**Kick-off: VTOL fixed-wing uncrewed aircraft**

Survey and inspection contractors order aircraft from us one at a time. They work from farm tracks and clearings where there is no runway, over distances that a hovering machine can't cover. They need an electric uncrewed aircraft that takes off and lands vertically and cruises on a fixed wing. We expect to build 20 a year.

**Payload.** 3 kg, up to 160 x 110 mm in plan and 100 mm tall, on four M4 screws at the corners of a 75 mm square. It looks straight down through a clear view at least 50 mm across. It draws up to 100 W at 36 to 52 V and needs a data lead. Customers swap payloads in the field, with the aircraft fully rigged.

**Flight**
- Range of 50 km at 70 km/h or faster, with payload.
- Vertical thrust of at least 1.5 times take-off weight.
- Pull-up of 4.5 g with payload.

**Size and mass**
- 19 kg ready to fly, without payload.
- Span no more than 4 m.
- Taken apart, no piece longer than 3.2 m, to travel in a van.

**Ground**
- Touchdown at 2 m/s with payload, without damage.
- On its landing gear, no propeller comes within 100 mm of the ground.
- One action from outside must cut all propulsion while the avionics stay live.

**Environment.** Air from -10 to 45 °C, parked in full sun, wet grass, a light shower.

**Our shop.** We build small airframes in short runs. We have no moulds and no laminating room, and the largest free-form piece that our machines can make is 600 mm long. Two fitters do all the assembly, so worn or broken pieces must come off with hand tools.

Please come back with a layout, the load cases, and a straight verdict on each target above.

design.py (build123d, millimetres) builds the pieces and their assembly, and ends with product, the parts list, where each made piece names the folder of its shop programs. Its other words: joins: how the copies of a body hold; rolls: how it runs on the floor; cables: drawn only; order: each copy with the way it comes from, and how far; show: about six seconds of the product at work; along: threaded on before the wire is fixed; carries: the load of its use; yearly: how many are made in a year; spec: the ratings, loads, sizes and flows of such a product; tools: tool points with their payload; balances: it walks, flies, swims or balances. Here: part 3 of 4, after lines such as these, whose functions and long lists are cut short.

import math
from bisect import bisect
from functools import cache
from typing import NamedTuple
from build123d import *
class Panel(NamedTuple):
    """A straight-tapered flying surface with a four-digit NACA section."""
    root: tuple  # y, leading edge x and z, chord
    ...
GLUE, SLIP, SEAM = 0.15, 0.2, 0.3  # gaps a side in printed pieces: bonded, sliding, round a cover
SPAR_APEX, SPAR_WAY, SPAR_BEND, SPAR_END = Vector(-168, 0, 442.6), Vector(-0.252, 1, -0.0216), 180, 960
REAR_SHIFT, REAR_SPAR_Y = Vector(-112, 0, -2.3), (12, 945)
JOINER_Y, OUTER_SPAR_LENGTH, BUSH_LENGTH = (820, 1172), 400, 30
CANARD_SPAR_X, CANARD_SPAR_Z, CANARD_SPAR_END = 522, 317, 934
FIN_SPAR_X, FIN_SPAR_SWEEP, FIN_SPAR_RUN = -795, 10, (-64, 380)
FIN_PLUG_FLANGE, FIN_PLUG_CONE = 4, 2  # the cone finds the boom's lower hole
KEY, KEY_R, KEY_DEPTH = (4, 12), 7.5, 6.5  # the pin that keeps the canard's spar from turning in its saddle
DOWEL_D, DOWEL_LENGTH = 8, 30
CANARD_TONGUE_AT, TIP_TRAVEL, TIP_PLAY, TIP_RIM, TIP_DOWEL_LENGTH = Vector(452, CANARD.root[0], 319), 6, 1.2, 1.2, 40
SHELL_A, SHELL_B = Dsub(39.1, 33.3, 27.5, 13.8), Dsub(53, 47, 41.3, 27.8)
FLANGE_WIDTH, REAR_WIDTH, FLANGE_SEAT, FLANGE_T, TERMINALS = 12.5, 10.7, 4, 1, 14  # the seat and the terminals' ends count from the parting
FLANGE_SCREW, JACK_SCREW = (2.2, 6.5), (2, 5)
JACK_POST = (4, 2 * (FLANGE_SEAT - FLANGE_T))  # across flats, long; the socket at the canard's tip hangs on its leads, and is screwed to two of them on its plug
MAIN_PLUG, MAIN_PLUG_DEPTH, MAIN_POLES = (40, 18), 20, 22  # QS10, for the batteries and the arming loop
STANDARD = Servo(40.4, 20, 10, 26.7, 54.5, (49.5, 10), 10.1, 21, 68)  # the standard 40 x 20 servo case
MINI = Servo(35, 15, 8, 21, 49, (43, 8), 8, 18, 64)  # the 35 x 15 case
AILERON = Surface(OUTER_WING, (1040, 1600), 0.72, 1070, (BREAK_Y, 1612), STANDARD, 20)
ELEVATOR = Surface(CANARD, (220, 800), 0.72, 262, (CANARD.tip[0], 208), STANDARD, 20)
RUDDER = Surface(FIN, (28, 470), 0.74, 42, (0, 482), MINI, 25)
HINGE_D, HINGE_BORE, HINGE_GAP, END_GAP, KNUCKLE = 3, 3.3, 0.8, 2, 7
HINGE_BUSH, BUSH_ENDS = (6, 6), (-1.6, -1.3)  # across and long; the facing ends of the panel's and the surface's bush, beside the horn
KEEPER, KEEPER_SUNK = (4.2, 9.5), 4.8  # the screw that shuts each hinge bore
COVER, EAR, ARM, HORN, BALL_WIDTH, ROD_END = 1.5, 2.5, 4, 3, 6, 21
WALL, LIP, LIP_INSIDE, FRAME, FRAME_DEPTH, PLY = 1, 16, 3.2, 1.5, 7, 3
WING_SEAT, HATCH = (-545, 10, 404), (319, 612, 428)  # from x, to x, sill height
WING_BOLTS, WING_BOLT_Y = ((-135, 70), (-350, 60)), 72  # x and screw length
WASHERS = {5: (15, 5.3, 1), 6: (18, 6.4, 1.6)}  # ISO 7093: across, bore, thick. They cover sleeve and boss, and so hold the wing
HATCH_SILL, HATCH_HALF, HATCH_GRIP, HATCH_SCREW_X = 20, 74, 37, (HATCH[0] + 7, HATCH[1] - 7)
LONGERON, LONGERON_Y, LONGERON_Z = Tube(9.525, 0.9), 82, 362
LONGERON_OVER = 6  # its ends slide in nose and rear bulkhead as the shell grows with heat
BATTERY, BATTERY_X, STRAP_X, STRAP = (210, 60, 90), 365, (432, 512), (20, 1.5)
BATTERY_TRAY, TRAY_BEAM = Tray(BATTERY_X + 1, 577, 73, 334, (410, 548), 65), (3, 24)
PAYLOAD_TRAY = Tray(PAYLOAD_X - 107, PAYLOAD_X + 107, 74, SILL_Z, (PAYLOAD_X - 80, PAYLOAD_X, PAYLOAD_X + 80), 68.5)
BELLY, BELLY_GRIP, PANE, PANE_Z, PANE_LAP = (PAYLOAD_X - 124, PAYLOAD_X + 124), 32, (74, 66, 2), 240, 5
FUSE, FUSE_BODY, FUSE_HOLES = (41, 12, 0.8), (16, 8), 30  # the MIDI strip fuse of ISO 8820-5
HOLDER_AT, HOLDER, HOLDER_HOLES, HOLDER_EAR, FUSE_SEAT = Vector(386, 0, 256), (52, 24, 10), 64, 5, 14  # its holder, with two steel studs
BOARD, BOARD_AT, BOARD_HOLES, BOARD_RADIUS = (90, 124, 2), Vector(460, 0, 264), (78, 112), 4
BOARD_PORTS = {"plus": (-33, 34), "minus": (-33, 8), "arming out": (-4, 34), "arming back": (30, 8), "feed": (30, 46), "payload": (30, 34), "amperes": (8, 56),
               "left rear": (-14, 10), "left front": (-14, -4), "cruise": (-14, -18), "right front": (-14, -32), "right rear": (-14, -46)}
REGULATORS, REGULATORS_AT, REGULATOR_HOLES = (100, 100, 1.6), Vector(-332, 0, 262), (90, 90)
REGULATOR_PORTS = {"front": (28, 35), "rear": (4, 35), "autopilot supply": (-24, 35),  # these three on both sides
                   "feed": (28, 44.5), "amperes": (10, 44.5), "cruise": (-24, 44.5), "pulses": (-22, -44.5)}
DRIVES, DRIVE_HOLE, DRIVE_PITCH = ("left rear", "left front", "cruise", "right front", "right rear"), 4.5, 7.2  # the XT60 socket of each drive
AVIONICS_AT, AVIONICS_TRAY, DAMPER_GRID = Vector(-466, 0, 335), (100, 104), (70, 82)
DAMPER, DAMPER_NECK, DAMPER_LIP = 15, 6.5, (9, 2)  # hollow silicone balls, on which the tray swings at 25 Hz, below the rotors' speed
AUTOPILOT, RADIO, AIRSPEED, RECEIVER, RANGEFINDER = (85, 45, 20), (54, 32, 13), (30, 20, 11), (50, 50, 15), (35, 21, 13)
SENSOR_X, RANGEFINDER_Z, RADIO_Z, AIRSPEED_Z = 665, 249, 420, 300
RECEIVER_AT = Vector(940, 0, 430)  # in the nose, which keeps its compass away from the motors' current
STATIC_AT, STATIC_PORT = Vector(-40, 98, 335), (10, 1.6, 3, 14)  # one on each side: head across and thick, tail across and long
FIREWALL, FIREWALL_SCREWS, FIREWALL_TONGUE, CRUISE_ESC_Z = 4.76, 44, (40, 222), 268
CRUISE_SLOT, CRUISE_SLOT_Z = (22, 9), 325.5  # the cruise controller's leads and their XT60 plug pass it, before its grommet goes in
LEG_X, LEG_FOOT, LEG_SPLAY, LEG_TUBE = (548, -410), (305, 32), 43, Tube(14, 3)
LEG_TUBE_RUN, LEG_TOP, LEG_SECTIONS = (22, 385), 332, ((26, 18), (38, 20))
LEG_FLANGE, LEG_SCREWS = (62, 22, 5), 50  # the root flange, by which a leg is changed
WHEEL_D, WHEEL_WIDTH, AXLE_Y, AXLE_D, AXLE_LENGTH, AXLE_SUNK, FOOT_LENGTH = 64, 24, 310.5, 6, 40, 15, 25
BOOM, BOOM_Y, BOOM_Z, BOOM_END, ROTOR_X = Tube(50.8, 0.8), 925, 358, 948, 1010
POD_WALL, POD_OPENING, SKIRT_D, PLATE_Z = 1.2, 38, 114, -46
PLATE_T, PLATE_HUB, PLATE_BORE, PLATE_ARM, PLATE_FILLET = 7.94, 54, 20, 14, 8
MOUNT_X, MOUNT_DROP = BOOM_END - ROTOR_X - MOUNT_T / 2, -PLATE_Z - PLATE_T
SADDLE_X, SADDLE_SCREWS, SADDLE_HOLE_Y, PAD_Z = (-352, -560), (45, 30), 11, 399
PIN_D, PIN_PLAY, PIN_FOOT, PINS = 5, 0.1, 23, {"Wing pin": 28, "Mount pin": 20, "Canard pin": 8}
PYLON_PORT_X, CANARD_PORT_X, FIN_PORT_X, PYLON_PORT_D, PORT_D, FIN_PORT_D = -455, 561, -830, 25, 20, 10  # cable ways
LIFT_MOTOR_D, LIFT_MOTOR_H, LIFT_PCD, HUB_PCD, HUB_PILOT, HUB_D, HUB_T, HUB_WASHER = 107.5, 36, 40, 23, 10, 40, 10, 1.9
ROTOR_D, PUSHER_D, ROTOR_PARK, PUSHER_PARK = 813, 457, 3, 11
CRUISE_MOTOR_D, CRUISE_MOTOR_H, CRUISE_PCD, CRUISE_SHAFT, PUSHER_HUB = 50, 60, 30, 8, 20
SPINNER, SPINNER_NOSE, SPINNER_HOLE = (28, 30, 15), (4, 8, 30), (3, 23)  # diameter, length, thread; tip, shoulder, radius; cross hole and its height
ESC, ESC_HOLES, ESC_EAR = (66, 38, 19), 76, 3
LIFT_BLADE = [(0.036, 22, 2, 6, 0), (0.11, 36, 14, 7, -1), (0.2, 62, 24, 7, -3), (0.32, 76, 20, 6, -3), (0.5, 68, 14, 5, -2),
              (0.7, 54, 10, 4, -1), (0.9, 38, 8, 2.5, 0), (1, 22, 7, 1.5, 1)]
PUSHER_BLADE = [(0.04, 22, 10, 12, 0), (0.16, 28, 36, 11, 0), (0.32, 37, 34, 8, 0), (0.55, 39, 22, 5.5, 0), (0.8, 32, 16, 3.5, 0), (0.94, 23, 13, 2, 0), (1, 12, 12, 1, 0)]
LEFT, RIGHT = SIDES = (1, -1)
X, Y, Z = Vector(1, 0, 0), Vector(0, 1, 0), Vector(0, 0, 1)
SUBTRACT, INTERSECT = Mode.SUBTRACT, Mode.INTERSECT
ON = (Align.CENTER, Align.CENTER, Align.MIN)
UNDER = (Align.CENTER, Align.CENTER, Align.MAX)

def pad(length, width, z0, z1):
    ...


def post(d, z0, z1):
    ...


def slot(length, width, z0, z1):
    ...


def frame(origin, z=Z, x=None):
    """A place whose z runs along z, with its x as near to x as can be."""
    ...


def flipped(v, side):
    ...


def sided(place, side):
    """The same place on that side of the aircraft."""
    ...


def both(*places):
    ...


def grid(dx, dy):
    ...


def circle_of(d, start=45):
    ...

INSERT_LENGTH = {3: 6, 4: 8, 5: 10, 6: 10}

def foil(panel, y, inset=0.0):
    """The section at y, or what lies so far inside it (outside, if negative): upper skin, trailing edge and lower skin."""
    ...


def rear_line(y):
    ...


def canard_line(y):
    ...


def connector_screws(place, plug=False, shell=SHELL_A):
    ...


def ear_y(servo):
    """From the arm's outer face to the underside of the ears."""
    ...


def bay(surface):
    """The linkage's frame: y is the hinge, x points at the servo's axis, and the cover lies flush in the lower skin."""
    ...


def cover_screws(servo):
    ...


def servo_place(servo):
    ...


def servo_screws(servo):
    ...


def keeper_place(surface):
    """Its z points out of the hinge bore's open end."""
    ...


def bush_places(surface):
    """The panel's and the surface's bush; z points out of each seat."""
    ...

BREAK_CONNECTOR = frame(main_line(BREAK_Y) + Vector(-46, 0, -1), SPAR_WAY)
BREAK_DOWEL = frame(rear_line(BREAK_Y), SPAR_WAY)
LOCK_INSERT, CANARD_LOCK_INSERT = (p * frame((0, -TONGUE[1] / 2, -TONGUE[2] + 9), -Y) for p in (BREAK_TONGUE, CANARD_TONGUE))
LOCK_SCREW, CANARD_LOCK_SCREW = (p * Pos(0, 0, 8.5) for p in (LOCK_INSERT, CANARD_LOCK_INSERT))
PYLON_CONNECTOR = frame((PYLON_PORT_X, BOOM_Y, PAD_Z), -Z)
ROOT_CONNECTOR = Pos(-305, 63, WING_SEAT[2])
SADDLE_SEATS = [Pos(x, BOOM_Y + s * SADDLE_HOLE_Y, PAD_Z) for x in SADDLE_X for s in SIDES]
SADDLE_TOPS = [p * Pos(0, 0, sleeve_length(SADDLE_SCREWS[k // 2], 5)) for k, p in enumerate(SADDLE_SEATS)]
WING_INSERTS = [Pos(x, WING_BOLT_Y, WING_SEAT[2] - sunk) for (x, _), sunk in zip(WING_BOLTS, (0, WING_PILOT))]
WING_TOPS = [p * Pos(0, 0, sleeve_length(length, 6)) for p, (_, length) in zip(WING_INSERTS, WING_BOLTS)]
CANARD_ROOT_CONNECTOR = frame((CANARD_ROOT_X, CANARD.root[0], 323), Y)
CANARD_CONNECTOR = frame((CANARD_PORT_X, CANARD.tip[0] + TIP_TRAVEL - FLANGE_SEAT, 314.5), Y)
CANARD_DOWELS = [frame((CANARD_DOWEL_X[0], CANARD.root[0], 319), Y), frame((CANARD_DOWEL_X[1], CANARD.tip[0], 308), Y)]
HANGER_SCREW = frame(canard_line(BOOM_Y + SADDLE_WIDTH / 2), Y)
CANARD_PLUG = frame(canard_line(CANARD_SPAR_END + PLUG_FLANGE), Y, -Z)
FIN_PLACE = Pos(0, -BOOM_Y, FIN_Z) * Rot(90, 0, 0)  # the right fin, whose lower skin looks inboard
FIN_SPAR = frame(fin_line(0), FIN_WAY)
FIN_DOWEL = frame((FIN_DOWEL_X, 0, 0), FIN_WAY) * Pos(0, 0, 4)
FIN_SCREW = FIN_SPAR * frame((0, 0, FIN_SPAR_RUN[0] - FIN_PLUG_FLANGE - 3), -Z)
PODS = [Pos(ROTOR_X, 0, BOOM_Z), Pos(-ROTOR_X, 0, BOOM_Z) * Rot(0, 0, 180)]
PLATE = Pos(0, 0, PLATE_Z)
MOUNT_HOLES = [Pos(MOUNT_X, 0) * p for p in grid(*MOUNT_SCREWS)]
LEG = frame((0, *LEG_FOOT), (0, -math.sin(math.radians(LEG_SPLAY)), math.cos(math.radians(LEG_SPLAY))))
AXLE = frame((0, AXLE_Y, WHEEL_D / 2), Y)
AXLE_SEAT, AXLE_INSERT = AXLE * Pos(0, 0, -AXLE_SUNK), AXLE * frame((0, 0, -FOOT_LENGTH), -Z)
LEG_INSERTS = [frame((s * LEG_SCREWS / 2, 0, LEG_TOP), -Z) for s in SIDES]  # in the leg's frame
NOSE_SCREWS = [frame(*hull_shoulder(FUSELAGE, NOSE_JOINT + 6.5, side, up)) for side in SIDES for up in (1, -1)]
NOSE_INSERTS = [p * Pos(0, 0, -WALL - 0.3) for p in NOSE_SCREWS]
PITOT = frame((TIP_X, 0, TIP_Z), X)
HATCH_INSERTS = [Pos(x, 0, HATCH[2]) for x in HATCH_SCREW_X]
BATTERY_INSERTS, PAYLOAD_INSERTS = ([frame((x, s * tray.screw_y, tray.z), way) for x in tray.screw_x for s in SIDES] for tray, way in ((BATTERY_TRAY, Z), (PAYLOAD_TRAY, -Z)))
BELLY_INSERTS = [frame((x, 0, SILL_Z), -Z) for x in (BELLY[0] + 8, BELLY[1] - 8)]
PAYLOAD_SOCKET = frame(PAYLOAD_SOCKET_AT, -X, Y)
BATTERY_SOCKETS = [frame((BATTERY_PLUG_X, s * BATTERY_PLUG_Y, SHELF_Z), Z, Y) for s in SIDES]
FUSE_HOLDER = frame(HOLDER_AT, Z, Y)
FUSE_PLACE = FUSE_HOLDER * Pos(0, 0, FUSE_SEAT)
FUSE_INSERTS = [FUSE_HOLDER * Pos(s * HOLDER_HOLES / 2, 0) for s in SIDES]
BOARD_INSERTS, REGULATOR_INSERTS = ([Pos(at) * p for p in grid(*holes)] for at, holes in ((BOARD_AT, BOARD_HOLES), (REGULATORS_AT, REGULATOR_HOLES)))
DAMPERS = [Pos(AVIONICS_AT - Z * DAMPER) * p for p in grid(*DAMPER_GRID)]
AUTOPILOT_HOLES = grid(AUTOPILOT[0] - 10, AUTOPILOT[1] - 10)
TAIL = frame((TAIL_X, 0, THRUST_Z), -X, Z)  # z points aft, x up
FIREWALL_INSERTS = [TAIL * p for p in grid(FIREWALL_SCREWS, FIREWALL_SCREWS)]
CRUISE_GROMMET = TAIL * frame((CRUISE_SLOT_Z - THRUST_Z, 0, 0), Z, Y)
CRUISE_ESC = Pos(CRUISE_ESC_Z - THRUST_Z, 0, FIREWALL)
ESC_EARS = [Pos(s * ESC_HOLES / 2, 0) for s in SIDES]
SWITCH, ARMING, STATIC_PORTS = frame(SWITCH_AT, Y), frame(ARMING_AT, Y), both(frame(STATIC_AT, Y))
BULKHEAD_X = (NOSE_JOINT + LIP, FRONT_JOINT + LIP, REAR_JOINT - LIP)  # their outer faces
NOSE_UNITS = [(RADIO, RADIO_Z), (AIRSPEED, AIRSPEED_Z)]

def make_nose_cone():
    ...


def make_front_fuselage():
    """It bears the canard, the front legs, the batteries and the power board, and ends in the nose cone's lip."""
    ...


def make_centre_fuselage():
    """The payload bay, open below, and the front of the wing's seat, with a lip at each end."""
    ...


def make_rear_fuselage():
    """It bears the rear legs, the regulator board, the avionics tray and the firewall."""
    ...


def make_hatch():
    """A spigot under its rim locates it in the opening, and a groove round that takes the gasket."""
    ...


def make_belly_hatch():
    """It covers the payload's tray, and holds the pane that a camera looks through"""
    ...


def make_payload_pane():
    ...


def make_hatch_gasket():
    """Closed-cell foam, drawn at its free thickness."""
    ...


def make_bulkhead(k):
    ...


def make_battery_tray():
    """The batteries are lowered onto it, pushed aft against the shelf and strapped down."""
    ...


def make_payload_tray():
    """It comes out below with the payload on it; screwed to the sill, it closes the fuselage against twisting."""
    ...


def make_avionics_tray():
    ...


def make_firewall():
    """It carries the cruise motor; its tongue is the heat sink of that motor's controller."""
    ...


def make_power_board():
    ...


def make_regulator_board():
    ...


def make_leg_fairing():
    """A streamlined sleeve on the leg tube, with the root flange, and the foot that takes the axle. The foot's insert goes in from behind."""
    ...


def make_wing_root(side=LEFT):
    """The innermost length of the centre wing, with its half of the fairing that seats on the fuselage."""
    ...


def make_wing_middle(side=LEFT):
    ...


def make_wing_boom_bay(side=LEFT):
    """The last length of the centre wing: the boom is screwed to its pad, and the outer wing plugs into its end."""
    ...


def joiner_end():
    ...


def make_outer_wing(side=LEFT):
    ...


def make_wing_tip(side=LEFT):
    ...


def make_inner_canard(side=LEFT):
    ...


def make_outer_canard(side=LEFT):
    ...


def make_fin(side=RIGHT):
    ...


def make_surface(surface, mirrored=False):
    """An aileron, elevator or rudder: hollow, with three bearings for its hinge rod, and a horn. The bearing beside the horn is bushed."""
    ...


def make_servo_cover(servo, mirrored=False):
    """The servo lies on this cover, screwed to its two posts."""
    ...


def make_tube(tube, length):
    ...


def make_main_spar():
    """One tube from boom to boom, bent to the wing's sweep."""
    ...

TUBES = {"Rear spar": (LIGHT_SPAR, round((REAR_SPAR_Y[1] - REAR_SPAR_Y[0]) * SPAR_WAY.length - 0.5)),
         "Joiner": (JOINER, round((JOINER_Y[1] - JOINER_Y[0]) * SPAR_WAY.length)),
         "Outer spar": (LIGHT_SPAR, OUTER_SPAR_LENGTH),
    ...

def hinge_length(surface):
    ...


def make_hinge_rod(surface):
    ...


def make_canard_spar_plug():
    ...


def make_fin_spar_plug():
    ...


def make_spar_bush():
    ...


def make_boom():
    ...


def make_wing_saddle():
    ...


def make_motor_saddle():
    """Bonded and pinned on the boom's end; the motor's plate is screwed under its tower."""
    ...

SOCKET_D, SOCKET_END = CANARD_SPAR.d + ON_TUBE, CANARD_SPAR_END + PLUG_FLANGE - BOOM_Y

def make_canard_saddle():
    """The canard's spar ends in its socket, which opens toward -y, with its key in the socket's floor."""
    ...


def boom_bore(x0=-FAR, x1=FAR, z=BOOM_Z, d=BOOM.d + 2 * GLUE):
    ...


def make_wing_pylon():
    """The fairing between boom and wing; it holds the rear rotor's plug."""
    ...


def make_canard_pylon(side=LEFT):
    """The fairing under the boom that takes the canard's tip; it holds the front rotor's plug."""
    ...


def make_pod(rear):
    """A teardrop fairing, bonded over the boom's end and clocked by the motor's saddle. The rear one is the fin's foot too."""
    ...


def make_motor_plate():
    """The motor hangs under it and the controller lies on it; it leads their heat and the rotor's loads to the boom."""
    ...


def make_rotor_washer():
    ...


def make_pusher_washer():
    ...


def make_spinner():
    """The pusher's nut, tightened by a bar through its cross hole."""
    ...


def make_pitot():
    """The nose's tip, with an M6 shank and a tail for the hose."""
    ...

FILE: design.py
# ---------------------------------------------------------------- bought parts

BUTTON_HEADS = {3: (5.7, 1.65, 2), 4: (7.6, 2.2, 2.5), 5: (9.5, 2.75, 3), 6: (10.5, 3.3, 4)}  # ISO 7380: across, high, key
PAN_HEADS = {2.2: (4.2, 1.8), 4.2: (8, 3.5)}
SUNK_HEAD = (8.96, 2.5)  # ISO 10642 M4: across, key
CAP_HEAD = (3.8, 2, 1.5)  # ISO 4762 M2: across, high, key


def make_screw(d, length):
    head, high, key = BUTTON_HEADS[d]
    with BuildPart() as screw:
        with BuildSketch(Plane.XZ):
            with BuildLine():
                Polyline((0.65 * key, high), (0, high), (0, -length), (d / 2, -length), (d / 2, 0), (head / 2, 0), (head / 2, 0.15 * high))
                RadiusArc((head / 2, 0.15 * high), (0.65 * key, high), -0.6 * head)
            make_face()
        revolve()
        with BuildSketch(Plane.XY.offset(high)):
            RegularPolygon(key / 2, 6, major_radius=False)
        extrude(amount=-0.6 * high, mode=SUBTRACT)
    return screw.part


def make_sunk_screw(d, length):
    head, key = SUNK_HEAD
    with BuildPart() as screw:
        with BuildSketch(Plane.XZ):
            Polygon((0, 0), (0, -length), (d / 2, -length), (d / 2, (d - head) / 2), (head / 2, 0), align=None)
        revolve()
        with BuildSketch():
            RegularPolygon(key / 2, 6, major_radius=False)
        extrude(amount=-1.5, mode=SUBTRACT)
    return screw.part


def make_washer(d):
    across, bore, thick = WASHERS[d]
    with BuildPart() as washer:
        Cylinder(across / 2, thick, align=ON)
        Hole(bore / 2)
    return washer.part


def make_hinge_bush():
    with BuildPart() as bush:
        Cylinder(HINGE_BUSH[0] / 2, HINGE_BUSH[1], align=UNDER)
        Hole(HINGE_D / 2 + 0.015)
    return bush.part


def make_tapping_screw(d, length):
    head, high = PAN_HEADS[d]
    with BuildPart() as screw:
        with BuildSketch(Plane.XZ):
            Polygon((0, -length), (0.1 * d, -length), (d / 2, 0.8 * d - length), (d / 2, 0), (head / 2, 0), (head / 2, high / 2), (head / 3, high), (0, high), align=None)
        revolve()
        with Locations((0, 0, high)), PolarLocations(0, 2, angular_range=180):
            Box(head / 2, 0.5, high, mode=SUBTRACT)
    return screw.part


def make_jack_post():
    """It holds the plug's flange as a screw does, and is tapped for the socket's screw."""
    (d, length), (flats, high), (thread, screw) = FLANGE_SCREW, JACK_POST, JACK_SCREW
    with BuildPart() as jack:
        with BuildSketch(Plane.XZ):
            Polygon((0, -length), (0.1 * d, -length), (d / 2, 0.8 * d - length), (d / 2, 0), (0, 0), align=None)
        revolve()
        with BuildSketch():
            RegularPolygon(flats / 2, 6, major_radius=False)
        extrude(amount=high)
        add(post(thread, high - screw, high), mode=SUBTRACT)
    return jack.part


def make_jack_screw():
    (d, length), (head, high, key) = JACK_SCREW, CAP_HEAD
    with BuildPart() as screw:
        Cylinder(d / 2, length, align=UNDER)
        Cylinder(head / 2, high, align=ON)
        with BuildSketch(Plane.XY.offset(high)):
            RegularPolygon(key / 2, 6, major_radius=False)
        extrude(amount=-high / 2, mode=SUBTRACT)
    return screw.part


def make_nut(d, flats, high):
    with BuildPart() as nut:
        with BuildSketch():
            RegularPolygon(flats / 2, 6, major_radius=False)
            Circle(d / 2, mode=SUBTRACT)
        extrude(amount=high)
    return nut.part


def make_insert(d):
    with BuildPart() as insert:
        Cylinder(d / 2 + 0.5, INSERT_LENGTH[d], align=UNDER)
        Hole(d / 2)
    return insert.part


def make_pin(d, length, align=ON):
    with BuildPart() as pin:
        Cylinder(d / 2, length, align=align)
        chamfer(pin.edges().filter_by(GeomType.CIRCLE), d / 10)
    return pin.part


def make_axle():
    """Shoulder screw, M5; the shoulder stands on z = 0."""
    with BuildPart() as axle:
        Cylinder(2.5, 9.5, align=UNDER)
        Cylinder(AXLE_D / 2, AXLE_LENGTH, align=ON)
        with Locations((0, 0, AXLE_LENGTH)):
            Cylinder(5, 4.5, align=ON)
        with BuildSketch(Plane.XY.offset(AXLE_LENGTH + 4.5)):
            RegularPolygon(1.5, 6, major_radius=False)
        extrude(amount=-2.5, mode=SUBTRACT)
    return axle.part


WHEEL_RIM = 30


def make_wheel_hub():
    with BuildPart() as hub:
        Cylinder(WHEEL_RIM / 2, WHEEL_WIDTH - 4)
        with Locations([(0, 0, s * (WHEEL_WIDTH / 2 - 2)) for s in SIDES]):
            Cylinder(WHEEL_RIM / 2 - 2, 6, mode=SUBTRACT)
        Cylinder(6, WHEEL_WIDTH)
        Hole(AXLE_D / 2 + 0.05)
    return hub.part


def make_tyre():
    with BuildPart() as tyre:
        Cylinder(WHEEL_D / 2, WHEEL_WIDTH - 1)
        fillet(tyre.edges().filter_by(GeomType.CIRCLE), 10.5)
        Hole(WHEEL_RIM / 2)
    return tyre.part


def make_lift_stator():
    """Base, bearing tube and 36 wound teeth; the mounting face is z = 0."""
    with BuildPart() as stator:
        Cylinder(LIFT_PCD / 2 + 6, 9, align=ON)
        Cylinder(13, 24, align=ON)
        with BuildSketch(Plane.XY.offset(1)):
            Circle(LIFT_MOTOR_D / 2)
            Circle(LIFT_MOTOR_D / 2 - 6, mode=SUBTRACT)
            with PolarLocations(36, 8):
                Rectangle(26, 7)
        extrude(amount=4)
        with BuildSketch(Plane.XY.offset(5)):
            Circle(38)
            Circle(34, mode=SUBTRACT)
        extrude(amount=18)
        with BuildSketch(Plane.XY.offset(9)):
            with PolarLocations(42.5, 36):
                Rectangle(11, 5)
        extrude(amount=14)
        with Locations(circle_of(LIFT_PCD)):
            Cylinder(2, 8, align=ON, mode=SUBTRACT)
        Hole(6.05)
    return stator.part


def make_lift_bell():
    """Magnet ring, spoked end, hub and shaft."""
    r, h = LIFT_MOTOR_D / 2, LIFT_MOTOR_H
    with BuildPart() as bell:
        with BuildSketch(Plane.XZ):
            Polygon((0, 1), (6, 1), (6, 24.2), (13, 24.2), (13, 26), (18, 26), (18, 30), (r - 5, 27), (r - 5, 6), (r, 6), (r, 28), (r - 3, 30.5), (18, 33),
                    (17, h), (HUB_PILOT / 2, h), (HUB_PILOT / 2, h + 5), (0, h + 5), align=None)
        revolve()
        with BuildSketch(Plane.XY.offset(h)):
            with PolarLocations(34, 8):
                Ellipse(11, 8)
        extrude(amount=-11, mode=SUBTRACT)
        with Locations([Pos(0, 0, h) * p for p in circle_of(HUB_PCD)]):
            Cylinder(2, 9.2, align=UNDER, mode=SUBTRACT)
    return bell.part


def make_cruise_stator():
    with BuildPart() as stator:
        Cylinder(CRUISE_MOTOR_D / 2, 10, align=ON)
        Cylinder(10, 50, align=ON)
        with BuildSketch(Plane.XY.offset(15)):
            with PolarLocations(15, 12):
                Rectangle(11, 4.5)
        extrude(amount=32)
        with Locations(circle_of(CRUISE_PCD, 0)):
            Cylinder(2, 8.5, align=ON, mode=SUBTRACT)
        Hole(CRUISE_SHAFT / 2 + 0.05)
    return stator.part


PUSHER_STUD = PUSHER_HUB + HUB_WASHER + SPINNER[2] - 3


def make_cruise_bell():
    r, h, shaft = CRUISE_MOTOR_D / 2, CRUISE_MOTOR_H, CRUISE_SHAFT / 2
    with BuildPart() as bell:
        with BuildSketch(Plane.XZ):
            Polygon((0, 1), (shaft, 1), (shaft, 50.2), (r - 3.5, 50.2), (r - 3.5, 11), (r, 11), (r, 50), (15, 56), (14, h), (shaft, h),
                    (shaft, h + PUSHER_STUD), (0, h + PUSHER_STUD), align=None)
        revolve()
        with Locations((0, 0, 54)), PolarLocations(18.3, 8):
            Cylinder(2.6, 10, mode=SUBTRACT)
    return bell.part


def blades(diameter, rows, height):
    """Two blades along y, which lift toward +z when they turn clockwise."""
    sections = []
    for share, chord, pitch, thick, rise in rows:
        section = Panel((0, 0.4 * chord, 0, chord), (1, 0.4 * chord, 0, chord), thick / chord, 0.03, (0, 0))
        sections.append(Pos(0, share * diameter / 2, height + rise) * Rot(0, -pitch, 0) * foil(section, 0))
    blade = Solid.make_loft(sections)
    return [blade, blade.rotate(Axis.Z, 180)]


@cache
def make_rotor(clockwise):
    if not clockwise:
        return mirror(make_rotor(True), Plane.XZ)
    with BuildPart() as rotor:
        Cylinder(HUB_D / 2, HUB_T, align=ON)
        add(blades(ROTOR_D, LIFT_BLADE, HUB_T / 2 - 0.5))
        add([post(HUB_PILOT + 0.05, -1, HUB_T + 1), *(p * post(4.2, -1, HUB_T + 1) for p in circle_of(HUB_PCD))], mode=SUBTRACT)
    return rotor.part


def make_pusher():
    with BuildPart() as pusher:
        Cylinder(16, PUSHER_HUB, align=ON)
        add(blades(PUSHER_D, PUSHER_BLADE, PUSHER_HUB / 2))
        add(post(CRUISE_SHAFT + 0.05, -1, PUSHER_HUB + 1), mode=SUBTRACT)
    return pusher.part


def make_esc():
    long, wide, high = ESC
    with BuildPart() as esc:
        Box(long, wide, high, align=ON)
        fillet(esc.edges().filter_by(Axis.Z), 3)
        with BuildSketch():
            SlotCenterToCenter(ESC_HOLES, 9)
            with Locations(ESC_EARS):
                Circle(1.7, mode=SUBTRACT)
        extrude(amount=ESC_EAR)
        with Locations((0, 0, high)), GridLocations(0, 4.5, 1, 7):
            Box(long, 2.5, 5, align=UNDER, mode=SUBTRACT)
    return esc.part


def make_servo_case(servo):
    """The ears' underside is z = 0, and the output's axis is z."""
    middle = Pos(servo.axis - servo.length / 2, 0)
    with BuildPart() as case:
        with Locations(middle * Pos(0, 0, -servo.down)):
            Box(servo.length, servo.width, servo.up + servo.down, align=ON)
        fillet(case.edges().filter_by(Axis.Z), 1)
        with BuildSketch():
            with Locations(middle):
                RectangleRounded(servo.ears, servo.width, 1.5)
                with Locations(grid(*servo.holes)):
                    Circle(1.6, mode=SUBTRACT)
        extrude(amount=EAR)
        with Locations((0, 0, servo.up)):
            Cylinder(6.5, 1.6, align=ON)
            Cylinder(3, 4, mode=SUBTRACT)
    return case.part


def make_servo_output(servo):
    """The 25-tooth output with its clamped aluminium arm, which points along x."""
    with BuildPart() as output:
        with BuildSketch(Plane.XY.offset(ear_y(servo) - ARM)):
            Circle(5.5)
            Polygon((0, -4.5), (servo.arm, -3.5), (servo.arm, 3.5), (0, 4.5), align=None)
            with Locations((servo.arm, 0)):
                Circle(3.5)
                Circle(1.5, mode=SUBTRACT)
        extrude(amount=ARM)
        add([post(5.9, servo.up - 1.9, ear_y(servo) + 1.5)])
    return output.part


def make_rod_end():
    """The ball's centre is the origin; its bore runs along y, the shank along -z."""
    with BuildPart() as eye:
        Cylinder(6, 4.5, rotation=(90, 0, 0))
        add(post(6.5, -ROD_END, -5))
        with BuildSketch(Plane.XY.offset(-ROD_END)):
            RegularPolygon(3.5, 6, major_radius=False)
        extrude(amount=3)
        add(post(3, -ROD_END, 10 - ROD_END), mode=SUBTRACT)
        Sphere(4, rotation=(90, 0, 0), mode=SUBTRACT)
    return eye.part


def make_rod_ball():
    with BuildPart() as ball:
        with BuildSketch():
            Circle(3.97)
            with Locations((1.5, 0)):
                Rectangle(4, BALL_WIDTH, align=(Align.MIN, Align.CENTER), mode=INTERSECT)
        revolve(axis=Axis.Y)
    return ball.part


def dsub_back(shell):
    """Flange, rear shell and solder cups, below the parting."""
    with BuildPart() as back:
        with BuildSketch(Plane.XY.offset(-FLANGE_SEAT)):
            RectangleRounded(shell.flange, FLANGE_WIDTH, 1)
            with GridLocations(shell.holes, 0, 2, 1):
                Circle(1.2, mode=SUBTRACT)
        extrude(amount=FLANGE_T)
        with BuildSketch(Plane.XY.offset(-FLANGE_SEAT)):
            RectangleRounded(shell.rear, REAR_WIDTH, 3)
        extrude(amount=-4.5)
        add(slot(shell.poles + 5.5, 5.5, -TERMINALS, -FLANGE_SEAT))
    return back.part


def make_socket(shell=SHELL_A):
    """D-sub with two power contacts. The pair parts at z = 0."""
    with BuildPart() as socket:
        add(dsub_back(shell))
        with BuildSketch(Plane.XY.offset(FLANGE_T - FLANGE_SEAT)):
            RectangleRounded(shell.flange - 14.4, 7.9, 2.5)
            with GridLocations(shell.poles, 0, 2, 1):
                Circle(1.85, mode=SUBTRACT)
        extrude(amount=5.8)
    return socket.part


def make_plug(shell=SHELL_A):
    with BuildPart() as plug:
        add(dsub_back(shell), rotation=(180, 0, 0))
        with BuildSketch(Plane.XY.offset(FLANGE_SEAT - FLANGE_T)):
            RectangleRounded(shell.flange - 13, 9.3, 3.2)
            RectangleRounded(shell.flange - 14.2, 8.1, 2.6, mode=SUBTRACT)
            with GridLocations(shell.poles, 0, 2, 1):
                Circle(1.8)
        extrude(amount=-5.8)
    return plug.part


def make_fuse_holder():
    """Fuse, lugs and nuts are clamped on the steel collars of its two studs; no plastic lies in that stack."""
    with BuildPart() as holder:
        Box(*HOLDER, align=ON)
        with BuildSketch():
            SlotCenterToCenter(HOLDER_HOLES, 12)
            with GridLocations(HOLDER_HOLES, 0, 2, 1):
                Circle(2.25, mode=SUBTRACT)
        extrude(amount=HOLDER_EAR)
        with GridLocations(FUSE_HOLES, 0, 2, 1):
            Cylinder(6, FUSE_SEAT, align=ON)
            Cylinder(2.5, FUSE_SEAT + 11, align=ON)
    return holder.part

def make_flange_nut():
    with BuildPart() as nut:
        add(make_nut(5, 8, 5))
        Cylinder(5.9, 1, align=ON)
        Hole(2.5)
    return nut.part


def make_fuse():
    """The blade's underside is z = 0."""
    length, width, blade = FUSE
    with BuildPart() as fuse:
        with BuildSketch():
            RectangleRounded(length, width, 2)
            with GridLocations(FUSE_HOLES, 0, 2, 1):
                Circle(2.85, mode=SUBTRACT)
        extrude(amount=blade)
        with Locations((0, 0, blade / 2)):
            Box(FUSE_BODY[0], width, FUSE_BODY[1])
    return fuse.part


def make_grommet(hole):
    """As it lies in the boom's curved wall; the boom's axis is x, and the hole looks along z."""
    wall = lambda grow: boom_bore(-hole, hole, 0, BOOM.d + 2 * grow).cut(boom_bore(z=0, d=BOOM.bore - 2 * grow))
    with BuildPart() as grommet:
        Cylinder(hole / 2 + 1.5, BOOM.d, align=ON)
        add(wall(1), mode=INTERSECT)
        add([wall(0).cut(post(hole, 0, BOOM.d)), post(hole - 2, 0, BOOM.d)], mode=SUBTRACT)
    return grommet.part


def make_firewall_grommet():
    wide, high = CRUISE_SLOT
    with BuildPart() as grommet:
        add([slot(wide + 2, high + 2, -1, 0), slot(wide, high, 0, FIREWALL), slot(wide + 2, high + 2, FIREWALL, FIREWALL + 1)])
        add(slot(wide - 2, high - 2, -2, FIREWALL + 2), mode=SUBTRACT)
    return grommet.part


def make_case(size, holes=(), radius=3):
    """A cased unit standing on z = 0, with M3 holes in its base."""
    with BuildPart() as case:
        Box(*size, align=ON)
        fillet(case.edges().filter_by(Axis.Z), radius)
        chamfer(case.edges().group_by(Axis.Z)[-1], 1)
        if holes:
            with Locations(holes):
                Cylinder(1.5, 6.5, align=ON, mode=SUBTRACT)
    return case.part


def unit_holes(size):
    return [Pos(s * (size[0] / 2 - 5), 0) for s in SIDES]


def make_strap():
    """Round both batteries and the tray; its inside lies on z = 0."""
    with BuildPart() as strap:
        with BuildSketch(Plane.YZ), Locations((0, (BATTERY[2] + PLY) / 2)):
            RectangleRounded(2 * (BATTERY[1] + STRAP[1]), BATTERY[2] + PLY + 2 * STRAP[1], STRAP[1])
            Rectangle(2 * BATTERY[1], BATTERY[2] + PLY, mode=SUBTRACT)
        extrude(amount=STRAP[0] / 2, both=True)
    return strap.part


def make_damper():
    """Its necks are buttoned into the fuselage's post and the tray."""
    lip, thick = DAMPER_LIP
    with BuildPart() as damper:
        Cylinder(DAMPER / 2 - 0.5, DAMPER, align=ON)
        fillet(damper.edges().filter_by(GeomType.CIRCLE), 2)
        add([post(DAMPER_NECK, -PLY, DAMPER + PLY), post(lip, -PLY - thick, -PLY), post(lip, DAMPER + PLY, DAMPER + PLY + thick)])
        add([post(DAMPER - 4, 2, DAMPER - 2), post(3.5, -DAMPER, 2 * DAMPER)], mode=SUBTRACT)
    return damper.part


def make_static_port():
    head, thick, tail, long = STATIC_PORT
    with BuildPart() as port:
        Cylinder(head / 2, thick, align=ON)
        Cylinder(tail / 2, long, align=UNDER)
        Hole(0.6)
    return port.part


def make_switch():
    with BuildPart() as switch:
        add([post(8, -12, 0), post(6.5, -18, -12), post(10, 0, 1.5), post(6, 1.5, 2)])
    return switch.part


def make_main_socket():
    long, wide = MAIN_PLUG
    with BuildPart() as socket:
        add(pad(long, wide, -MAIN_PLUG_DEPTH, 4))
        add(pad(long - 3, wide - 3, -10, 4), mode=SUBTRACT)
    return socket.part


def make_main_plug():
    long, wide = MAIN_PLUG
    with BuildPart() as plug:
        add([pad(long - 3.1, wide - 3.1, -10, 4), pad(long, wide, 4, MAIN_PLUG_DEPTH)])
    return plug.part


def make_arming_plug():
    """Pulled out by its loop, it parts the motors from the battery."""
    with BuildPart() as plug:
        add(make_main_plug())
        with BuildSketch(Plane.XZ), Locations((0, MAIN_PLUG_DEPTH)):
            Circle(MAIN_POLES / 2 + 4)
            Circle(MAIN_POLES / 2 - 4, mode=SUBTRACT)
            Rectangle(40, 20, align=(Align.CENTER, Align.MAX), mode=SUBTRACT)
        extrude(amount=4, both=True)
    return plug.part


# ---------------------------------------------------------------- the copies' places; the left side comes first

# Each control surface: its name, its sizes, where its panel lies, and the side on which it is drawn
CONTROLS = [(kind, surface, side, base, side * drawn) for kind, surface, base, drawn in
            (("aileron", AILERON, Pos(), LEFT), ("elevator", ELEVATOR, Pos(), LEFT), ("rudder", RUDDER, FIN_PLACE, RIGHT)) for side in SIDES]


def in_bays(places, servo=None):
    """The places that the function gives in a linkage's frame, for every control surface with that servo."""
    return [sided(base * bay(surface) * p, hand) for _, surface, _, base, hand in CONTROLS if servo in (None, surface.servo) for p in places(surface.servo)]


def on_controls(places):
    """The places that the function gives in a panel's frame, for every control surface."""
    return [sided(base * p, hand) for _, surface, _, base, hand in CONTROLS for p in places(surface)]


def on_fins(place):
    return [sided(FIN_PLACE * place, -side) for side in SIDES]


def on_booms(*places):
    return [Pos(0, side * BOOM_Y) * p for side in SIDES for p in places]


def in_pods(*places):
    return [pod * p for pod in on_booms(*PODS) for p in places]


def rod_ends(servo):
    return [frame((x, -BALL_WIDTH / 2, -servo.arm), way, Z) for x, way in ((servo.link, X), (0, -X))]


def hinge_rod_place(surface):
    """Its z points out of the open end, from the rod's inner end; the outer one is at the keeper's tip."""
    return keeper_place(surface) * Pos(0, 0, -KEEPER[1] - 0.3 - hinge_length(surface))


UPSIDE_DOWN = Rot(180, 0, 0)
PUSHROD = 40
ROTORS = [(f"{side_name} {end} rotor", side, (side == LEFT) == (end == "front")) for side, side_name in zip(SIDES, ("left", "right")) for end in ("front", "rear")]
HUBS = [pod * Pos(0, 0, PLATE_Z - LIFT_MOTOR_H) * Rot(0, 0, 90 - side * ROTOR_PARK) for pod, (_, side, _) in zip(on_booms(*PODS), ROTORS)]
PUSHER = TAIL * Pos(0, 0, FIREWALL) * Rot(0, 0, PUSHER_PARK)
LEGS = [Pos(x, 0) * Rot(0, 0, turn) for x in LEG_X for turn in (0, 180)]
PAIRS = [p for place in (BREAK_CONNECTOR, PYLON_CONNECTOR, CANARD_CONNECTOR, CANARD_ROOT_CONNECTOR) for p in both(place)]  # of 7W2 connectors
TIP_PAIRS = (4, 5)  # those at the canard's tips, which have jack posts
NOSE_UNIT_PLACES = [frame((BULKHEAD_X[0] - PLY, 0, z), -X, Y) for _, z in NOSE_UNITS]

AT = {
    "Nose bulkhead": [frame((BULKHEAD_X[0] - PLY, 0, 0), X, Y)],
    "Front bulkhead": [frame((BULKHEAD_X[1] - PLY, 0, 0), X, Y)],
    "Rear bulkhead": [frame((BULKHEAD_X[2], 0, 0), X, Y)],
    "Longeron": both(frame((BULKHEAD_X[2] - LONGERON_OVER, LONGERON_Y, LONGERON_Z), X)),
    "Pitot insert": [PITOT],
    "Nose insert": NOSE_INSERTS,
    "Nose screw": NOSE_SCREWS,
    "Hatch insert": HATCH_INSERTS,
    "Hatch screw": [p * Pos(0, 0, HATCH_GRIP) for p in HATCH_INSERTS],
    "Belly insert": BELLY_INSERTS,
    "Belly screw": [p * Pos(0, 0, BELLY_GRIP) for p in BELLY_INSERTS],
    "Static port": STATIC_PORTS,
    "Tray insert": BATTERY_INSERTS + PAYLOAD_INSERTS,
    "Tray screw": [p * Pos(0, 0, PLY) for p in BATTERY_INSERTS + PAYLOAD_INSERTS],
    "Battery": [Pos(BATTERY_X + BATTERY[0] / 2, side * BATTERY[1] / 2, BATTERY_TRAY.z + PLY) for side in SIDES],
    "Battery strap": [Pos(x, 0, BATTERY_TRAY.z) for x in STRAP_X],
    "Battery socket": BATTERY_SOCKETS,
    "Fuse insert": FUSE_INSERTS,
    "Fuse screw": [p * Pos(0, 0, HOLDER_EAR) for p in FUSE_INSERTS],
    "Fuse nut": [FUSE_PLACE * Pos(s * FUSE_HOLES / 2, 0, FUSE[2]) for s in SIDES],
    "Board insert": BOARD_INSERTS + REGULATOR_INSERTS,
    "Board screw": [p * Pos(0, 0, size[2]) for size, places in ((BOARD, BOARD_INSERTS), (REGULATORS, REGULATOR_INSERTS)) for p in places],
    "Damper": DAMPERS,
    "Autopilot screw": [Pos(AVIONICS_AT) * p * UPSIDE_DOWN for p in AUTOPILOT_HOLES],
    "Radio": NOSE_UNIT_PLACES[:1],
    "Airspeed sensor": NOSE_UNIT_PLACES[1:],
    "Sensor screw": [place * p * Pos(0, 0, -PLY) * UPSIDE_DOWN for place, (size, _) in zip(NOSE_UNIT_PLACES, NOSE_UNITS) for p in unit_holes(size)],
    "Safety switch": [SWITCH],
    "Switch nut": [SWITCH * Pos(0, 0, -3) * UPSIDE_DOWN],
    "Arming socket": [ARMING],
    "Arming plug": [ARMING],
    "Leg tube": [p * LEG * Pos(0, 0, LEG_TUBE_RUN[0]) for p in LEGS],
    "Leg fairing": [p * LEG for p in LEGS],
    "Leg insert": [p * LEG * q for p in LEGS for q in LEG_INSERTS],
    "Leg screw": [p * LEG * q * Pos(0, 0, LEG_FLANGE[2]) for p in LEGS for q in LEG_INSERTS],
    "Axle insert": [p * AXLE_INSERT for p in LEGS],
    "Axle": [p * AXLE_SEAT for p in LEGS],
    "Wheel hub": [p * AXLE * Pos(0, 0, (AXLE_LENGTH - AXLE_SUNK) / 2) for p in LEGS],
    "Firewall insert": FIREWALL_INSERTS,
    "Firewall screw": [p * Pos(0, 0, FIREWALL) for p in FIREWALL_INSERTS],
    "Cruise motor screw": [TAIL * p * UPSIDE_DOWN for p in circle_of(CRUISE_PCD, 0)],
    "Wing insert": both(*WING_INSERTS),
    "Front wing sleeve": both(WING_INSERTS[0]),
    "Rear wing sleeve": both(WING_INSERTS[1]),
    "Wing washer": both(*WING_TOPS),
    "Front wing screw": both(WING_TOPS[0] * Pos(0, 0, WASHERS[6][2])),
    "Rear wing screw": both(WING_TOPS[1] * Pos(0, 0, WASHERS[6][2])),
    "Rear spar": both(frame(rear_line(REAR_SPAR_Y[0]), SPAR_WAY)),
    "Joiner": both(joiner_end() * UPSIDE_DOWN),
    "Spar bush": both(joiner_end()),
    "Outer spar": both(joiner_end() * Pos(0, 0, -BUSH_LENGTH)),
    "Lock insert": both(LOCK_INSERT) + both(CANARD_LOCK_INSERT),
    "Lock screw": both(LOCK_SCREW) + both(CANARD_LOCK_SCREW),
    "Dowel": [p * Pos(0, 0, -DOWEL_LENGTH / 2) for p in both(BREAK_DOWEL) + both(CANARD_DOWELS[0]) + on_fins(FIN_DOWEL)],
    "Tip dowel": both(CANARD_DOWELS[1] * Pos(0, 0, -DOWEL_LENGTH / 2)),
    "Jack post": [p for k in TIP_PAIRS for p in connector_screws(PAIRS[k], plug=True)],
    "Socket": [*PAIRS, PAYLOAD_SOCKET],
    "Plug": PAIRS,
    "Root socket": both(ROOT_CONNECTOR),
    "Root plug": both(ROOT_CONNECTOR),
    "Canard spar": [frame(canard_line(-CANARD_SPAR_END), Y)],
    "Canard spar plug": both(CANARD_PLUG),
    "Key pin": both(CANARD_PLUG * Pos(KEY_R, 0, -KEY_DEPTH)),
    "Canard screw": both(HANGER_SCREW),
    "Fin spar": on_fins(FIN_SPAR * Pos(0, 0, FIN_SPAR_RUN[0])),
    "Fin spar plug": on_fins(FIN_SPAR * frame((0, 0, FIN_SPAR_RUN[0] - FIN_PLUG_FLANGE), -Z)),
    "Fin screw": on_fins(FIN_SCREW),
    "Aileron hinge rod": both(hinge_rod_place(AILERON)),
    "Elevator hinge rod": both(hinge_rod_place(ELEVATOR)),
    "Rudder hinge rod": on_fins(hinge_rod_place(RUDDER)),
    "Hinge bush": on_controls(bush_places),
    "Keeper screw": on_controls(lambda surface: [keeper_place(surface)]),
    "Servo cover": in_bays(lambda servo: [Pos()]),
    "Cover screw": in_bays(cover_screws),
    "Servo case": in_bays(lambda servo: [servo_place(servo)], STANDARD),
    "Servo output": in_bays(lambda servo: [servo_place(servo) * Rot(0, 0, -90)], STANDARD),
    "Rudder servo case": in_bays(lambda servo: [servo_place(servo)], MINI),
    "Rudder servo output": in_bays(lambda servo: [servo_place(servo) * Rot(0, 0, -90)], MINI),
    "Servo screw": in_bays(servo_screws),
    "Rod end": in_bays(rod_ends),
    "Lock nut": in_bays(lambda servo: [p * Pos(0, 0, -ROD_END) * UPSIDE_DOWN for p in rod_ends(servo)]),
    "Pushrod": in_bays(lambda servo: [frame(((servo.link + PUSHROD) / 2, -BALL_WIDTH / 2, -servo.arm), X)]),
    "Arm screw": in_bays(lambda servo: [frame((servo.link, -BALL_WIDTH, -servo.arm), -Y)]),
    "Horn screw": in_bays(lambda servo: [frame((0, -BALL_WIDTH, -servo.arm), -Y)]),
    "Horn nut": in_bays(lambda servo: [frame((0, HORN, -servo.arm), Y)]),
    "Boom": on_booms(Pos(0, 0, BOOM_Z)),
    "Wing saddle": on_booms(*(Pos(x, 0, BOOM_Z) for x in SADDLE_X)),
    "Canard saddle": both(Pos(CANARD_SPAR_X, BOOM_Y, BOOM_Z))[:1] + [Pos(CANARD_SPAR_X, -BOOM_Y, BOOM_Z) * Rot(0, 0, 180)],
    "Motor saddle": in_pods(Pos(MOUNT_X, 0)),
    "Wing pin": on_booms(*(Pos(x, 0, BOOM_Z + PIN_FOOT) for x in SADDLE_X)),
    "Mount pin": in_pods(frame((MOUNT_X, 0, -PIN_FOOT), -Z)),
    "Canard pin": on_booms(Pos(CANARD_SPAR_X, 0, CANARD_SPAR_Z + SOCKET_D / 2 + SLIP)),
    "Front saddle sleeve": both(*SADDLE_SEATS[:2]),
    "Rear saddle sleeve": both(*SADDLE_SEATS[2:]),
    "Saddle washer": both(*SADDLE_TOPS),
    "Front saddle screw": both(*(p * Pos(0, 0, WASHERS[5][2]) for p in SADDLE_TOPS[:2])),
    "Rear saddle screw": both(*(p * Pos(0, 0, WASHERS[5][2]) for p in SADDLE_TOPS[2:])),
    "Large grommet": on_booms(Pos(PYLON_PORT_X, 0, BOOM_Z)),
    "Grommet": on_booms(frame((CANARD_PORT_X, 0, BOOM_Z), -Z)),
    "Small grommet": on_booms(Pos(FIN_PORT_X, 0, BOOM_Z)),
    "Motor plate": in_pods(PLATE),
    "Mount screw": in_pods(*(PLATE * p * UPSIDE_DOWN for p in MOUNT_HOLES)),
    "Lift motor stator": in_pods(PLATE * UPSIDE_DOWN),
    "Lift motor bell": [p * Pos(0, 0, LIFT_MOTOR_H) * UPSIDE_DOWN for p in HUBS],
    "Lift motor screw": in_pods(*(PLATE * Pos(0, 0, PLATE_T) * p for p in circle_of(LIFT_PCD))),
    "Speed controller": in_pods(PLATE * Pos(0, 0, PLATE_T)) + [TAIL * CRUISE_ESC],
    "Rotor washer": [p * Pos(0, 0, -HUB_T) * UPSIDE_DOWN for p in HUBS],
    "Rotor screw": [p * Pos(0, 0, -HUB_T - HUB_WASHER) * q * UPSIDE_DOWN for p in HUBS for q in circle_of(HUB_PCD)],
    "Pusher washer": [PUSHER * Pos(0, 0, CRUISE_MOTOR_H + PUSHER_HUB)],
    "Spinner": [PUSHER * Pos(0, 0, CRUISE_MOTOR_H + PUSHER_HUB + HUB_WASHER)],
}
AT["Controller screw"] = [p * q * Pos(0, 0, ESC_EAR) for p in AT["Speed controller"] for q in ESC_EARS]
AT["Socket screw"] = [p for name, shell in (("Socket", SHELL_A), ("Root socket", SHELL_B)) for k, place in enumerate(AT[name]) if k not in TIP_PAIRS for p in connector_screws(place, False, shell)]
AT["Plug screw"] = [p for name, shell in (("Plug", SHELL_A), ("Root plug", SHELL_B)) for k, place in enumerate(AT[name]) if k not in TIP_PAIRS for p in connector_screws(place, True, shell)]
AT["Jack screw"] = [p * Pos(0, 0, JACK_POST[1] + FLANGE_T) for p in AT["Jack post"]]

# Screws: name, thread, length. Those without a nylon-insert nut have a locking patch or threadlocker, which is not drawn
SCREWS = {"Nose screw": (3, 8), "Hatch screw": (4, 45), "Belly screw": (4, 40), "Tray screw": (3, 8), "Board screw": (3, 8), "Fuse screw": (4, 12),
          "Autopilot screw": (3, 8), "Sensor screw": (3, 8), "Leg screw": (3, 10), "Firewall screw": (4, 12), "Cruise motor screw": (4, 12),
          "Front wing screw": (6, WING_BOLTS[0][1]), "Rear wing screw": (6, WING_BOLTS[1][1]), "Lock screw": (4, 16), "Canard screw": (5, 20), "Fin screw": (4, 16),
          "Arm screw": (3, 10), "Horn screw": (3, 14), "Front saddle screw": (5, SADDLE_SCREWS[0]), "Rear saddle screw": (5, SADDLE_SCREWS[1]),
          "Mount screw": (4, 16), "Rotor screw": (4, 20), "Controller screw": (3, 8)}
TAPPING = {"Cover screw": (2.2, 6.5), "Servo screw": (2.2, 9.5), "Socket screw": FLANGE_SCREW, "Plug screw": FLANGE_SCREW, "Keeper screw": KEEPER}
LIFT_SCREW = (4, 14)
INSERTS = {"Pitot insert": 6, "Nose insert": 3, "Hatch insert": 4, "Belly insert": 4, "Tray insert": 3, "Board insert": 3, "Leg insert": 3, "Axle insert": 5,
           "Firewall insert": 4, "Fuse insert": 4, "Wing insert": 6, "Lock insert": 4}


def from_table(name):
    if name in SCREWS:
        return make_screw(*SCREWS[name])
    if name in TAPPING:
        return make_tapping_screw(*TAPPING[name])
    if name in INSERTS:
        return make_insert(INSERTS[name])
    return make_pin(PIN_D, PINS[name]) if name in PINS else make_tube(*TUBES[name])


def copies(name, part=None):
    """The part at each place of that name; screws, inserts, pins and sawn tubes are made from their tables."""
    return at_each(AT[name], from_table(name) if part is None else part)


def at_each(places, part):
    return [place * part for place in places]


if __name__ == "__main__":
    assembly = Compound(children=[
        Pos() * make_centre_fuselage(),  # Centre fuselage-1
        Pos() * make_front_fuselage(),  # Front fuselage-1
        Pos() * make_rear_fuselage(),  # Rear fuselage-1
        Pos() * make_nose_cone(),  # Nose cone-1
        Pos() * make_hatch(),  # Hatch-1
        Pos(0, 0, HATCH[2]) * make_hatch_gasket(),  # Hatch gasket-1
        Pos() * make_belly_hatch(),  # Belly hatch-1
        Pos(0, 0, PANE_Z) * make_payload_pane(),  # Payload pane-1
        PITOT * make_pitot(),  # Pitot-1
        *copies("Static port", make_static_port()),  # Static port
        *copies("Nose bulkhead", make_bulkhead(0)),  # Nose bulkhead
        *copies("Front bulkhead", make_bulkhead(1)),  # Front bulkhead
        *copies("Rear bulkhead", make_bulkhead(2)),  # Rear bulkhead
        *copies("Longeron"),  # Longeron
        Pos(0, 0, BATTERY_TRAY.z) * make_battery_tray(),  # Battery tray-1
        Pos(0, 0, PAYLOAD_TRAY.z - PLY) * make_payload_tray(),  # Payload tray-1
        *copies("Battery", make_case(BATTERY, radius=5)),  # Battery
        *copies("Battery strap", make_strap()),  # Battery strap
        *copies("Battery socket", make_main_socket()),  # Battery socket
        *copies("Battery socket", make_main_plug()),  # Battery plug
        FUSE_HOLDER * make_fuse_holder(),  # Fuse holder-1
        FUSE_PLACE * make_fuse(),  # Fuse-1
        *copies("Fuse nut", make_flange_nut()),  # Fuse nut
        Pos(BOARD_AT) * make_power_board(),  # Power board-1
        Pos(REGULATORS_AT) * make_regulator_board(),  # Regulator board-1
        *copies("Damper", make_damper()),  # Damper
        Pos(AVIONICS_AT) * make_avionics_tray(),  # Avionics tray-1
        Pos(AVIONICS_AT + Z * PLY) * make_case(AUTOPILOT, AUTOPILOT_HOLES),  # Autopilot-1
        *copies("Radio", make_case(RADIO, unit_holes(RADIO))),  # Radio
        *copies("Airspeed sensor", make_case(AIRSPEED, unit_holes(AIRSPEED))),  # Airspeed sensor
        Pos(RECEIVER_AT) * UPSIDE_DOWN * make_case(RECEIVER, radius=18),  # Satellite receiver-1
        Pos(SENSOR_X, 0, RANGEFINDER_Z) * make_case(RANGEFINDER),  # Rangefinder-1
        *copies("Safety switch", make_switch()),  # Safety switch
        *copies("Switch nut", make_nut(8, 13, 4)),  # Switch nut
        *copies("Arming socket", make_main_socket()),  # Arming socket
        *copies("Arming plug", make_arming_plug()),  # Arming plug
        *copies("Leg tube"),  # Leg tube
        *copies("Leg fairing", make_leg_fairing()),  # Leg fairing
        *copies("Axle", make_axle()),  # Axle
        *copies("Wheel hub", make_wheel_hub()),  # Wheel hub
        *copies("Wheel hub", make_tyre()),  # Tyre
        TAIL * make_firewall(),  # Firewall-1
        CRUISE_GROMMET * make_firewall_grommet(),  # Firewall grommet-1
        TAIL * Pos(0, 0, FIREWALL) * make_cruise_stator(),  # Cruise motor stator-1
        PUSHER * make_cruise_bell(),  # Cruise motor bell-1
        PUSHER * Pos(0, 0, CRUISE_MOTOR_H + PUSHER_HUB) * UPSIDE_DOWN * make_pusher(),  # Pusher-1
        *copies("Pusher washer", make_pusher_washer()),  # Pusher washer
        *copies("Spinner", make_spinner()),  # Spinner
        Pos() * make_main_spar(),  # Main spar-1
        *copies("Rear spar"),  # Rear spar
        *copies("Front wing sleeve"),  # Front wing sleeve
        *copies("Rear wing sleeve"),  # Rear wing sleeve
        *copies("Wing washer", make_washer(6)),  # Wing washer
        Pos() * make_wing_root(),  # Left wing root-1
        Pos() * make_wing_root(RIGHT),  # Right wing root-1
        Pos() * make_wing_middle(),  # Left wing middle-1
        Pos() * make_wing_middle(RIGHT),  # Right wing middle-1
        Pos() * make_wing_boom_bay(),  # Left wing boom bay-1
        Pos() * make_wing_boom_bay(RIGHT),  # Right wing boom bay-1
        Pos() * make_outer_wing(),  # Left outer wing-1
        Pos() * make_outer_wing(RIGHT),  # Right outer wing-1
        Pos() * make_wing_tip(),  # Left wing tip-1
        Pos() * make_wing_tip(RIGHT),  # Right wing tip-1
        *copies("Joiner"),  # Joiner
        *copies("Spar bush", make_spar_bush()),  # Spar bush
        *copies("Outer spar"),  # Outer spar
        *copies("Canard spar"),  # Canard spar
        *copies("Canard spar plug", make_canard_spar_plug()),  # Canard spar plug
        *copies("Key pin", make_pin(*KEY)),  # Key pin
        Pos() * make_inner_canard(),  # Left inner canard-1
        Pos() * make_inner_canard(RIGHT),  # Right inner canard-1
        Pos() * make_outer_canard(),  # Left outer canard-1
        Pos() * make_outer_canard(RIGHT),  # Right outer canard-1
        sided(FIN_PLACE, RIGHT) * make_fin(LEFT),  # Left fin-1
        FIN_PLACE * make_fin(),  # Right fin-1
        *copies("Fin spar"),  # Fin spar
        *copies("Fin spar plug", make_fin_spar_plug()),  # Fin spar plug
        *copies("Dowel", make_pin(DOWEL_D, DOWEL_LENGTH)),  # Dowel
        *copies("Tip dowel", make_pin(DOWEL_D, TIP_DOWEL_LENGTH)),  # Tip dowel
        *copies("Socket", make_socket()),  # Socket
        *copies("Plug", make_plug()),  # Plug
        *copies("Root socket", make_socket(SHELL_B)),  # Root socket
        *copies("Root plug", make_plug(SHELL_B)),  # Root plug
        Pos() * make_surface(AILERON),  # Left aileron-1
        Pos() * make_surface(AILERON, True),  # Right aileron-1
        Pos() * make_surface(ELEVATOR),  # Left elevator-1
        Pos() * make_surface(ELEVATOR, True),  # Right elevator-1
        sided(FIN_PLACE, RIGHT) * make_surface(RUDDER, True),  # Left rudder-1
        FIN_PLACE * make_surface(RUDDER),  # Right rudder-1
        *copies("Aileron hinge rod", make_hinge_rod(AILERON)),  # Aileron hinge rod
        *copies("Elevator hinge rod", make_hinge_rod(ELEVATOR)),  # Elevator hinge rod
        *copies("Rudder hinge rod", make_hinge_rod(RUDDER)),  # Rudder hinge rod
        *copies("Hinge bush", make_hinge_bush()),  # Hinge bush
        AT["Servo cover"][0] * make_servo_cover(STANDARD),  # Left servo cover-1
        AT["Servo cover"][1] * make_servo_cover(STANDARD, True),  # Right servo cover-1
        AT["Servo cover"][2] * make_servo_cover(STANDARD),  # Left canard cover-1
        AT["Servo cover"][3] * make_servo_cover(STANDARD, True),  # Right canard cover-1
        AT["Servo cover"][4] * make_servo_cover(MINI, True),  # Left fin cover-1
        AT["Servo cover"][5] * make_servo_cover(MINI),  # Right fin cover-1
        *copies("Servo case", make_servo_case(STANDARD)),  # Servo case
        *copies("Servo output", make_servo_output(STANDARD)),  # Servo output
        *copies("Rudder servo case", make_servo_case(MINI)),  # Rudder servo case
        *copies("Rudder servo output", make_servo_output(MINI)),  # Rudder servo output
        *copies("Rod end", make_rod_end()),  # Rod end
        *copies("Rod end", make_rod_ball()),  # Rod end ball
        *copies("Pushrod", make_pin(3, PUSHROD, UNDER)),  # Pushrod
        *copies("Lock nut", make_nut(3, 5.5, 2.4)),  # Lock nut
        *copies("Boom", make_boom()),  # Boom
        *copies("Wing saddle", make_wing_saddle()),  # Wing saddle
        *copies("Front saddle sleeve"),  # Front saddle sleeve
        *copies("Rear saddle sleeve"),  # Rear saddle sleeve
        *copies("Saddle washer", make_washer(5)),  # Saddle washer
        *copies("Large grommet", make_grommet(PYLON_PORT_D)),  # Large grommet
        *copies("Grommet", make_grommet(PORT_D)),  # Grommet
        *copies("Small grommet", make_grommet(FIN_PORT_D)),  # Small grommet
        *copies("Canard saddle", make_canard_saddle()),  # Canard saddle
        *copies("Motor saddle", make_motor_saddle()),  # Motor saddle
        *copies("Wing pin"),  # Wing pin
        *copies("Mount pin"),  # Mount pin
        *copies("Canard pin"),  # Canard pin
        *at_each(on_booms(Pos()), make_wing_pylon()),  # Wing pylon
        Pos(0, BOOM_Y) * make_canard_pylon(),  # Left canard pylon-1
        Pos(0, -BOOM_Y) * make_canard_pylon(RIGHT),  # Right canard pylon-1
        *at_each(on_booms(PODS[0]), make_pod(rear=False)),  # Front pod
        *at_each(on_booms(PODS[1]), make_pod(rear=True)),  # Rear pod
        *copies("Motor plate", make_motor_plate()),  # Motor plate
        *copies("Lift motor stator", make_lift_stator()),  # Lift motor stator
        *copies("Lift motor bell", make_lift_bell()),  # Lift motor bell
        *copies("Speed controller", make_esc()),  # Speed controller
        *at_each([p * Pos(0, 0, -HUB_T) for p, rotor in zip(HUBS, ROTORS) if rotor[2]], make_rotor(True)),  # Clockwise rotor
        *at_each([p * Pos(0, 0, -HUB_T) for p, rotor in zip(HUBS, ROTORS) if not rotor[2]], make_rotor(False)),  # Anticlockwise rotor
        *copies("Rotor washer", make_rotor_washer()),  # Rotor washer
        *copies("Cover screw"),  # Cover screw
        *copies("Servo screw"),  # Servo screw
        *copies("Socket screw"),  # Socket screw
        *copies("Plug screw"),  # Plug screw
        *copies("Jack post", make_jack_post()),  # Jack post
        *copies("Jack screw", make_jack_screw()),  # Jack screw
        *copies("Keeper screw"),  # Keeper screw
        *copies("Horn nut", make_nut(3, 5.5, 4)),  # Horn nut
        *copies("Nose screw"),  # Nose screw
        *copies("Hatch screw"),  # Hatch screw
        *copies("Belly screw"),  # Belly screw
        *copies("Tray screw"),  # Tray screw
        *copies("Board screw"),  # Board screw
        *copies("Fuse screw"),  # Fuse screw
        *copies("Autopilot screw"),  # Autopilot screw
        *copies("Sensor screw"),  # Sensor screw
        *copies("Leg screw"),  # Leg screw
        *copies("Firewall screw"),  # Firewall screw
        *copies("Cruise motor screw"),  # Cruise motor screw

        *copies("Front wing screw"),  # Front wing screw
        *copies("Rear wing screw"),  # Rear wing screw
        *copies("Lock screw"),  # Lock screw
        *copies("Canard screw"),  # Canard screw
        *copies("Fin screw"),  # Fin screw
        *copies("Arm screw"),  # Arm screw
        *copies("Horn screw"),  # Horn screw
        *copies("Front saddle screw"),  # Front saddle screw
        *copies("Rear saddle screw"),  # Rear saddle screw
        *copies("Mount screw"),  # Mount screw
        *copies("Lift motor screw", make_sunk_screw(*LIFT_SCREW)),  # Lift motor screw
        *copies("Rotor screw"),  # Rotor screw
        *copies("Controller screw"),  # Controller screw
        *copies("Pitot insert"),  # Pitot insert
        *copies("Nose insert"),  # Nose insert
        *copies("Hatch insert"),  # Hatch insert
        *copies("Belly insert"),  # Belly insert
        *copies("Tray insert"),  # Tray insert
        *copies("Board insert"),  # Board insert
        *copies("Leg insert"),  # Leg insert
        *copies("Axle insert"),  # Axle insert
        *copies("Firewall insert"),  # Firewall insert
        *copies("Fuse insert"),  # Fuse insert
        *copies("Wing insert"),  # Wing insert
        *copies("Lock insert"),  # Lock insert
    ])


# ---------------------------------------------------------------- wiring

def cable(d, colour, *points, start=None, end=None):
    """A cable through points of the airframe; it leaves and arrives along start and end."""
    points = [p.position if isinstance(p, Location) else Vector(p) for p in points]
    legs = [(b - a).normalized() for a, b in zip(points, points[1:])]
    ways = [Vector(start) if start else legs[0], *(a + b for a, b in zip(legs, legs[1:])), Vector(end) if end else legs[-1]]
    return {"d": d, "finish": f"{colour} rubber", "through": [["airframe", listed(p), listed(w.normalized())] for p, w in zip(points, ways)]}


def listed(v):
    return [round(c, 4) for c in v]


def moved_cable(run, place=Pos(), side=LEFT):
    point = lambda p: flipped((place * Pos(*p)).position, side)
    return {**run, "through": [[body, listed(point(p)), listed(point(w) - point((0, 0, 0)))] for body, p, w in run["through"]]}


POLES = ((1, "red"), (-1, "black"))
WIRE, MAIN_LEAD = 4.5, 8  # 12 and 6 AWG in silicone


def port(name, pole=0):
    """A terminal of the power board, or a pole of a drive's socket."""
    return BOARD_AT + Vector(*BOARD_PORTS[name], BOARD[2]) + X * (pole * DRIVE_PITCH / 2)


def regulator_port(name, side=LEFT):
    return REGULATORS_AT + flipped(Vector(*REGULATOR_PORTS[name], REGULATORS[2]), side)


def cup(place, pole=0, plug=False, shell=SHELL_A):
    """The solder cup of a D-sub's power contact, or its signal contacts between them."""
    return place * Pos(pole * shell.poles / 2, 0, TERMINALS if plug else -TERMINALS)
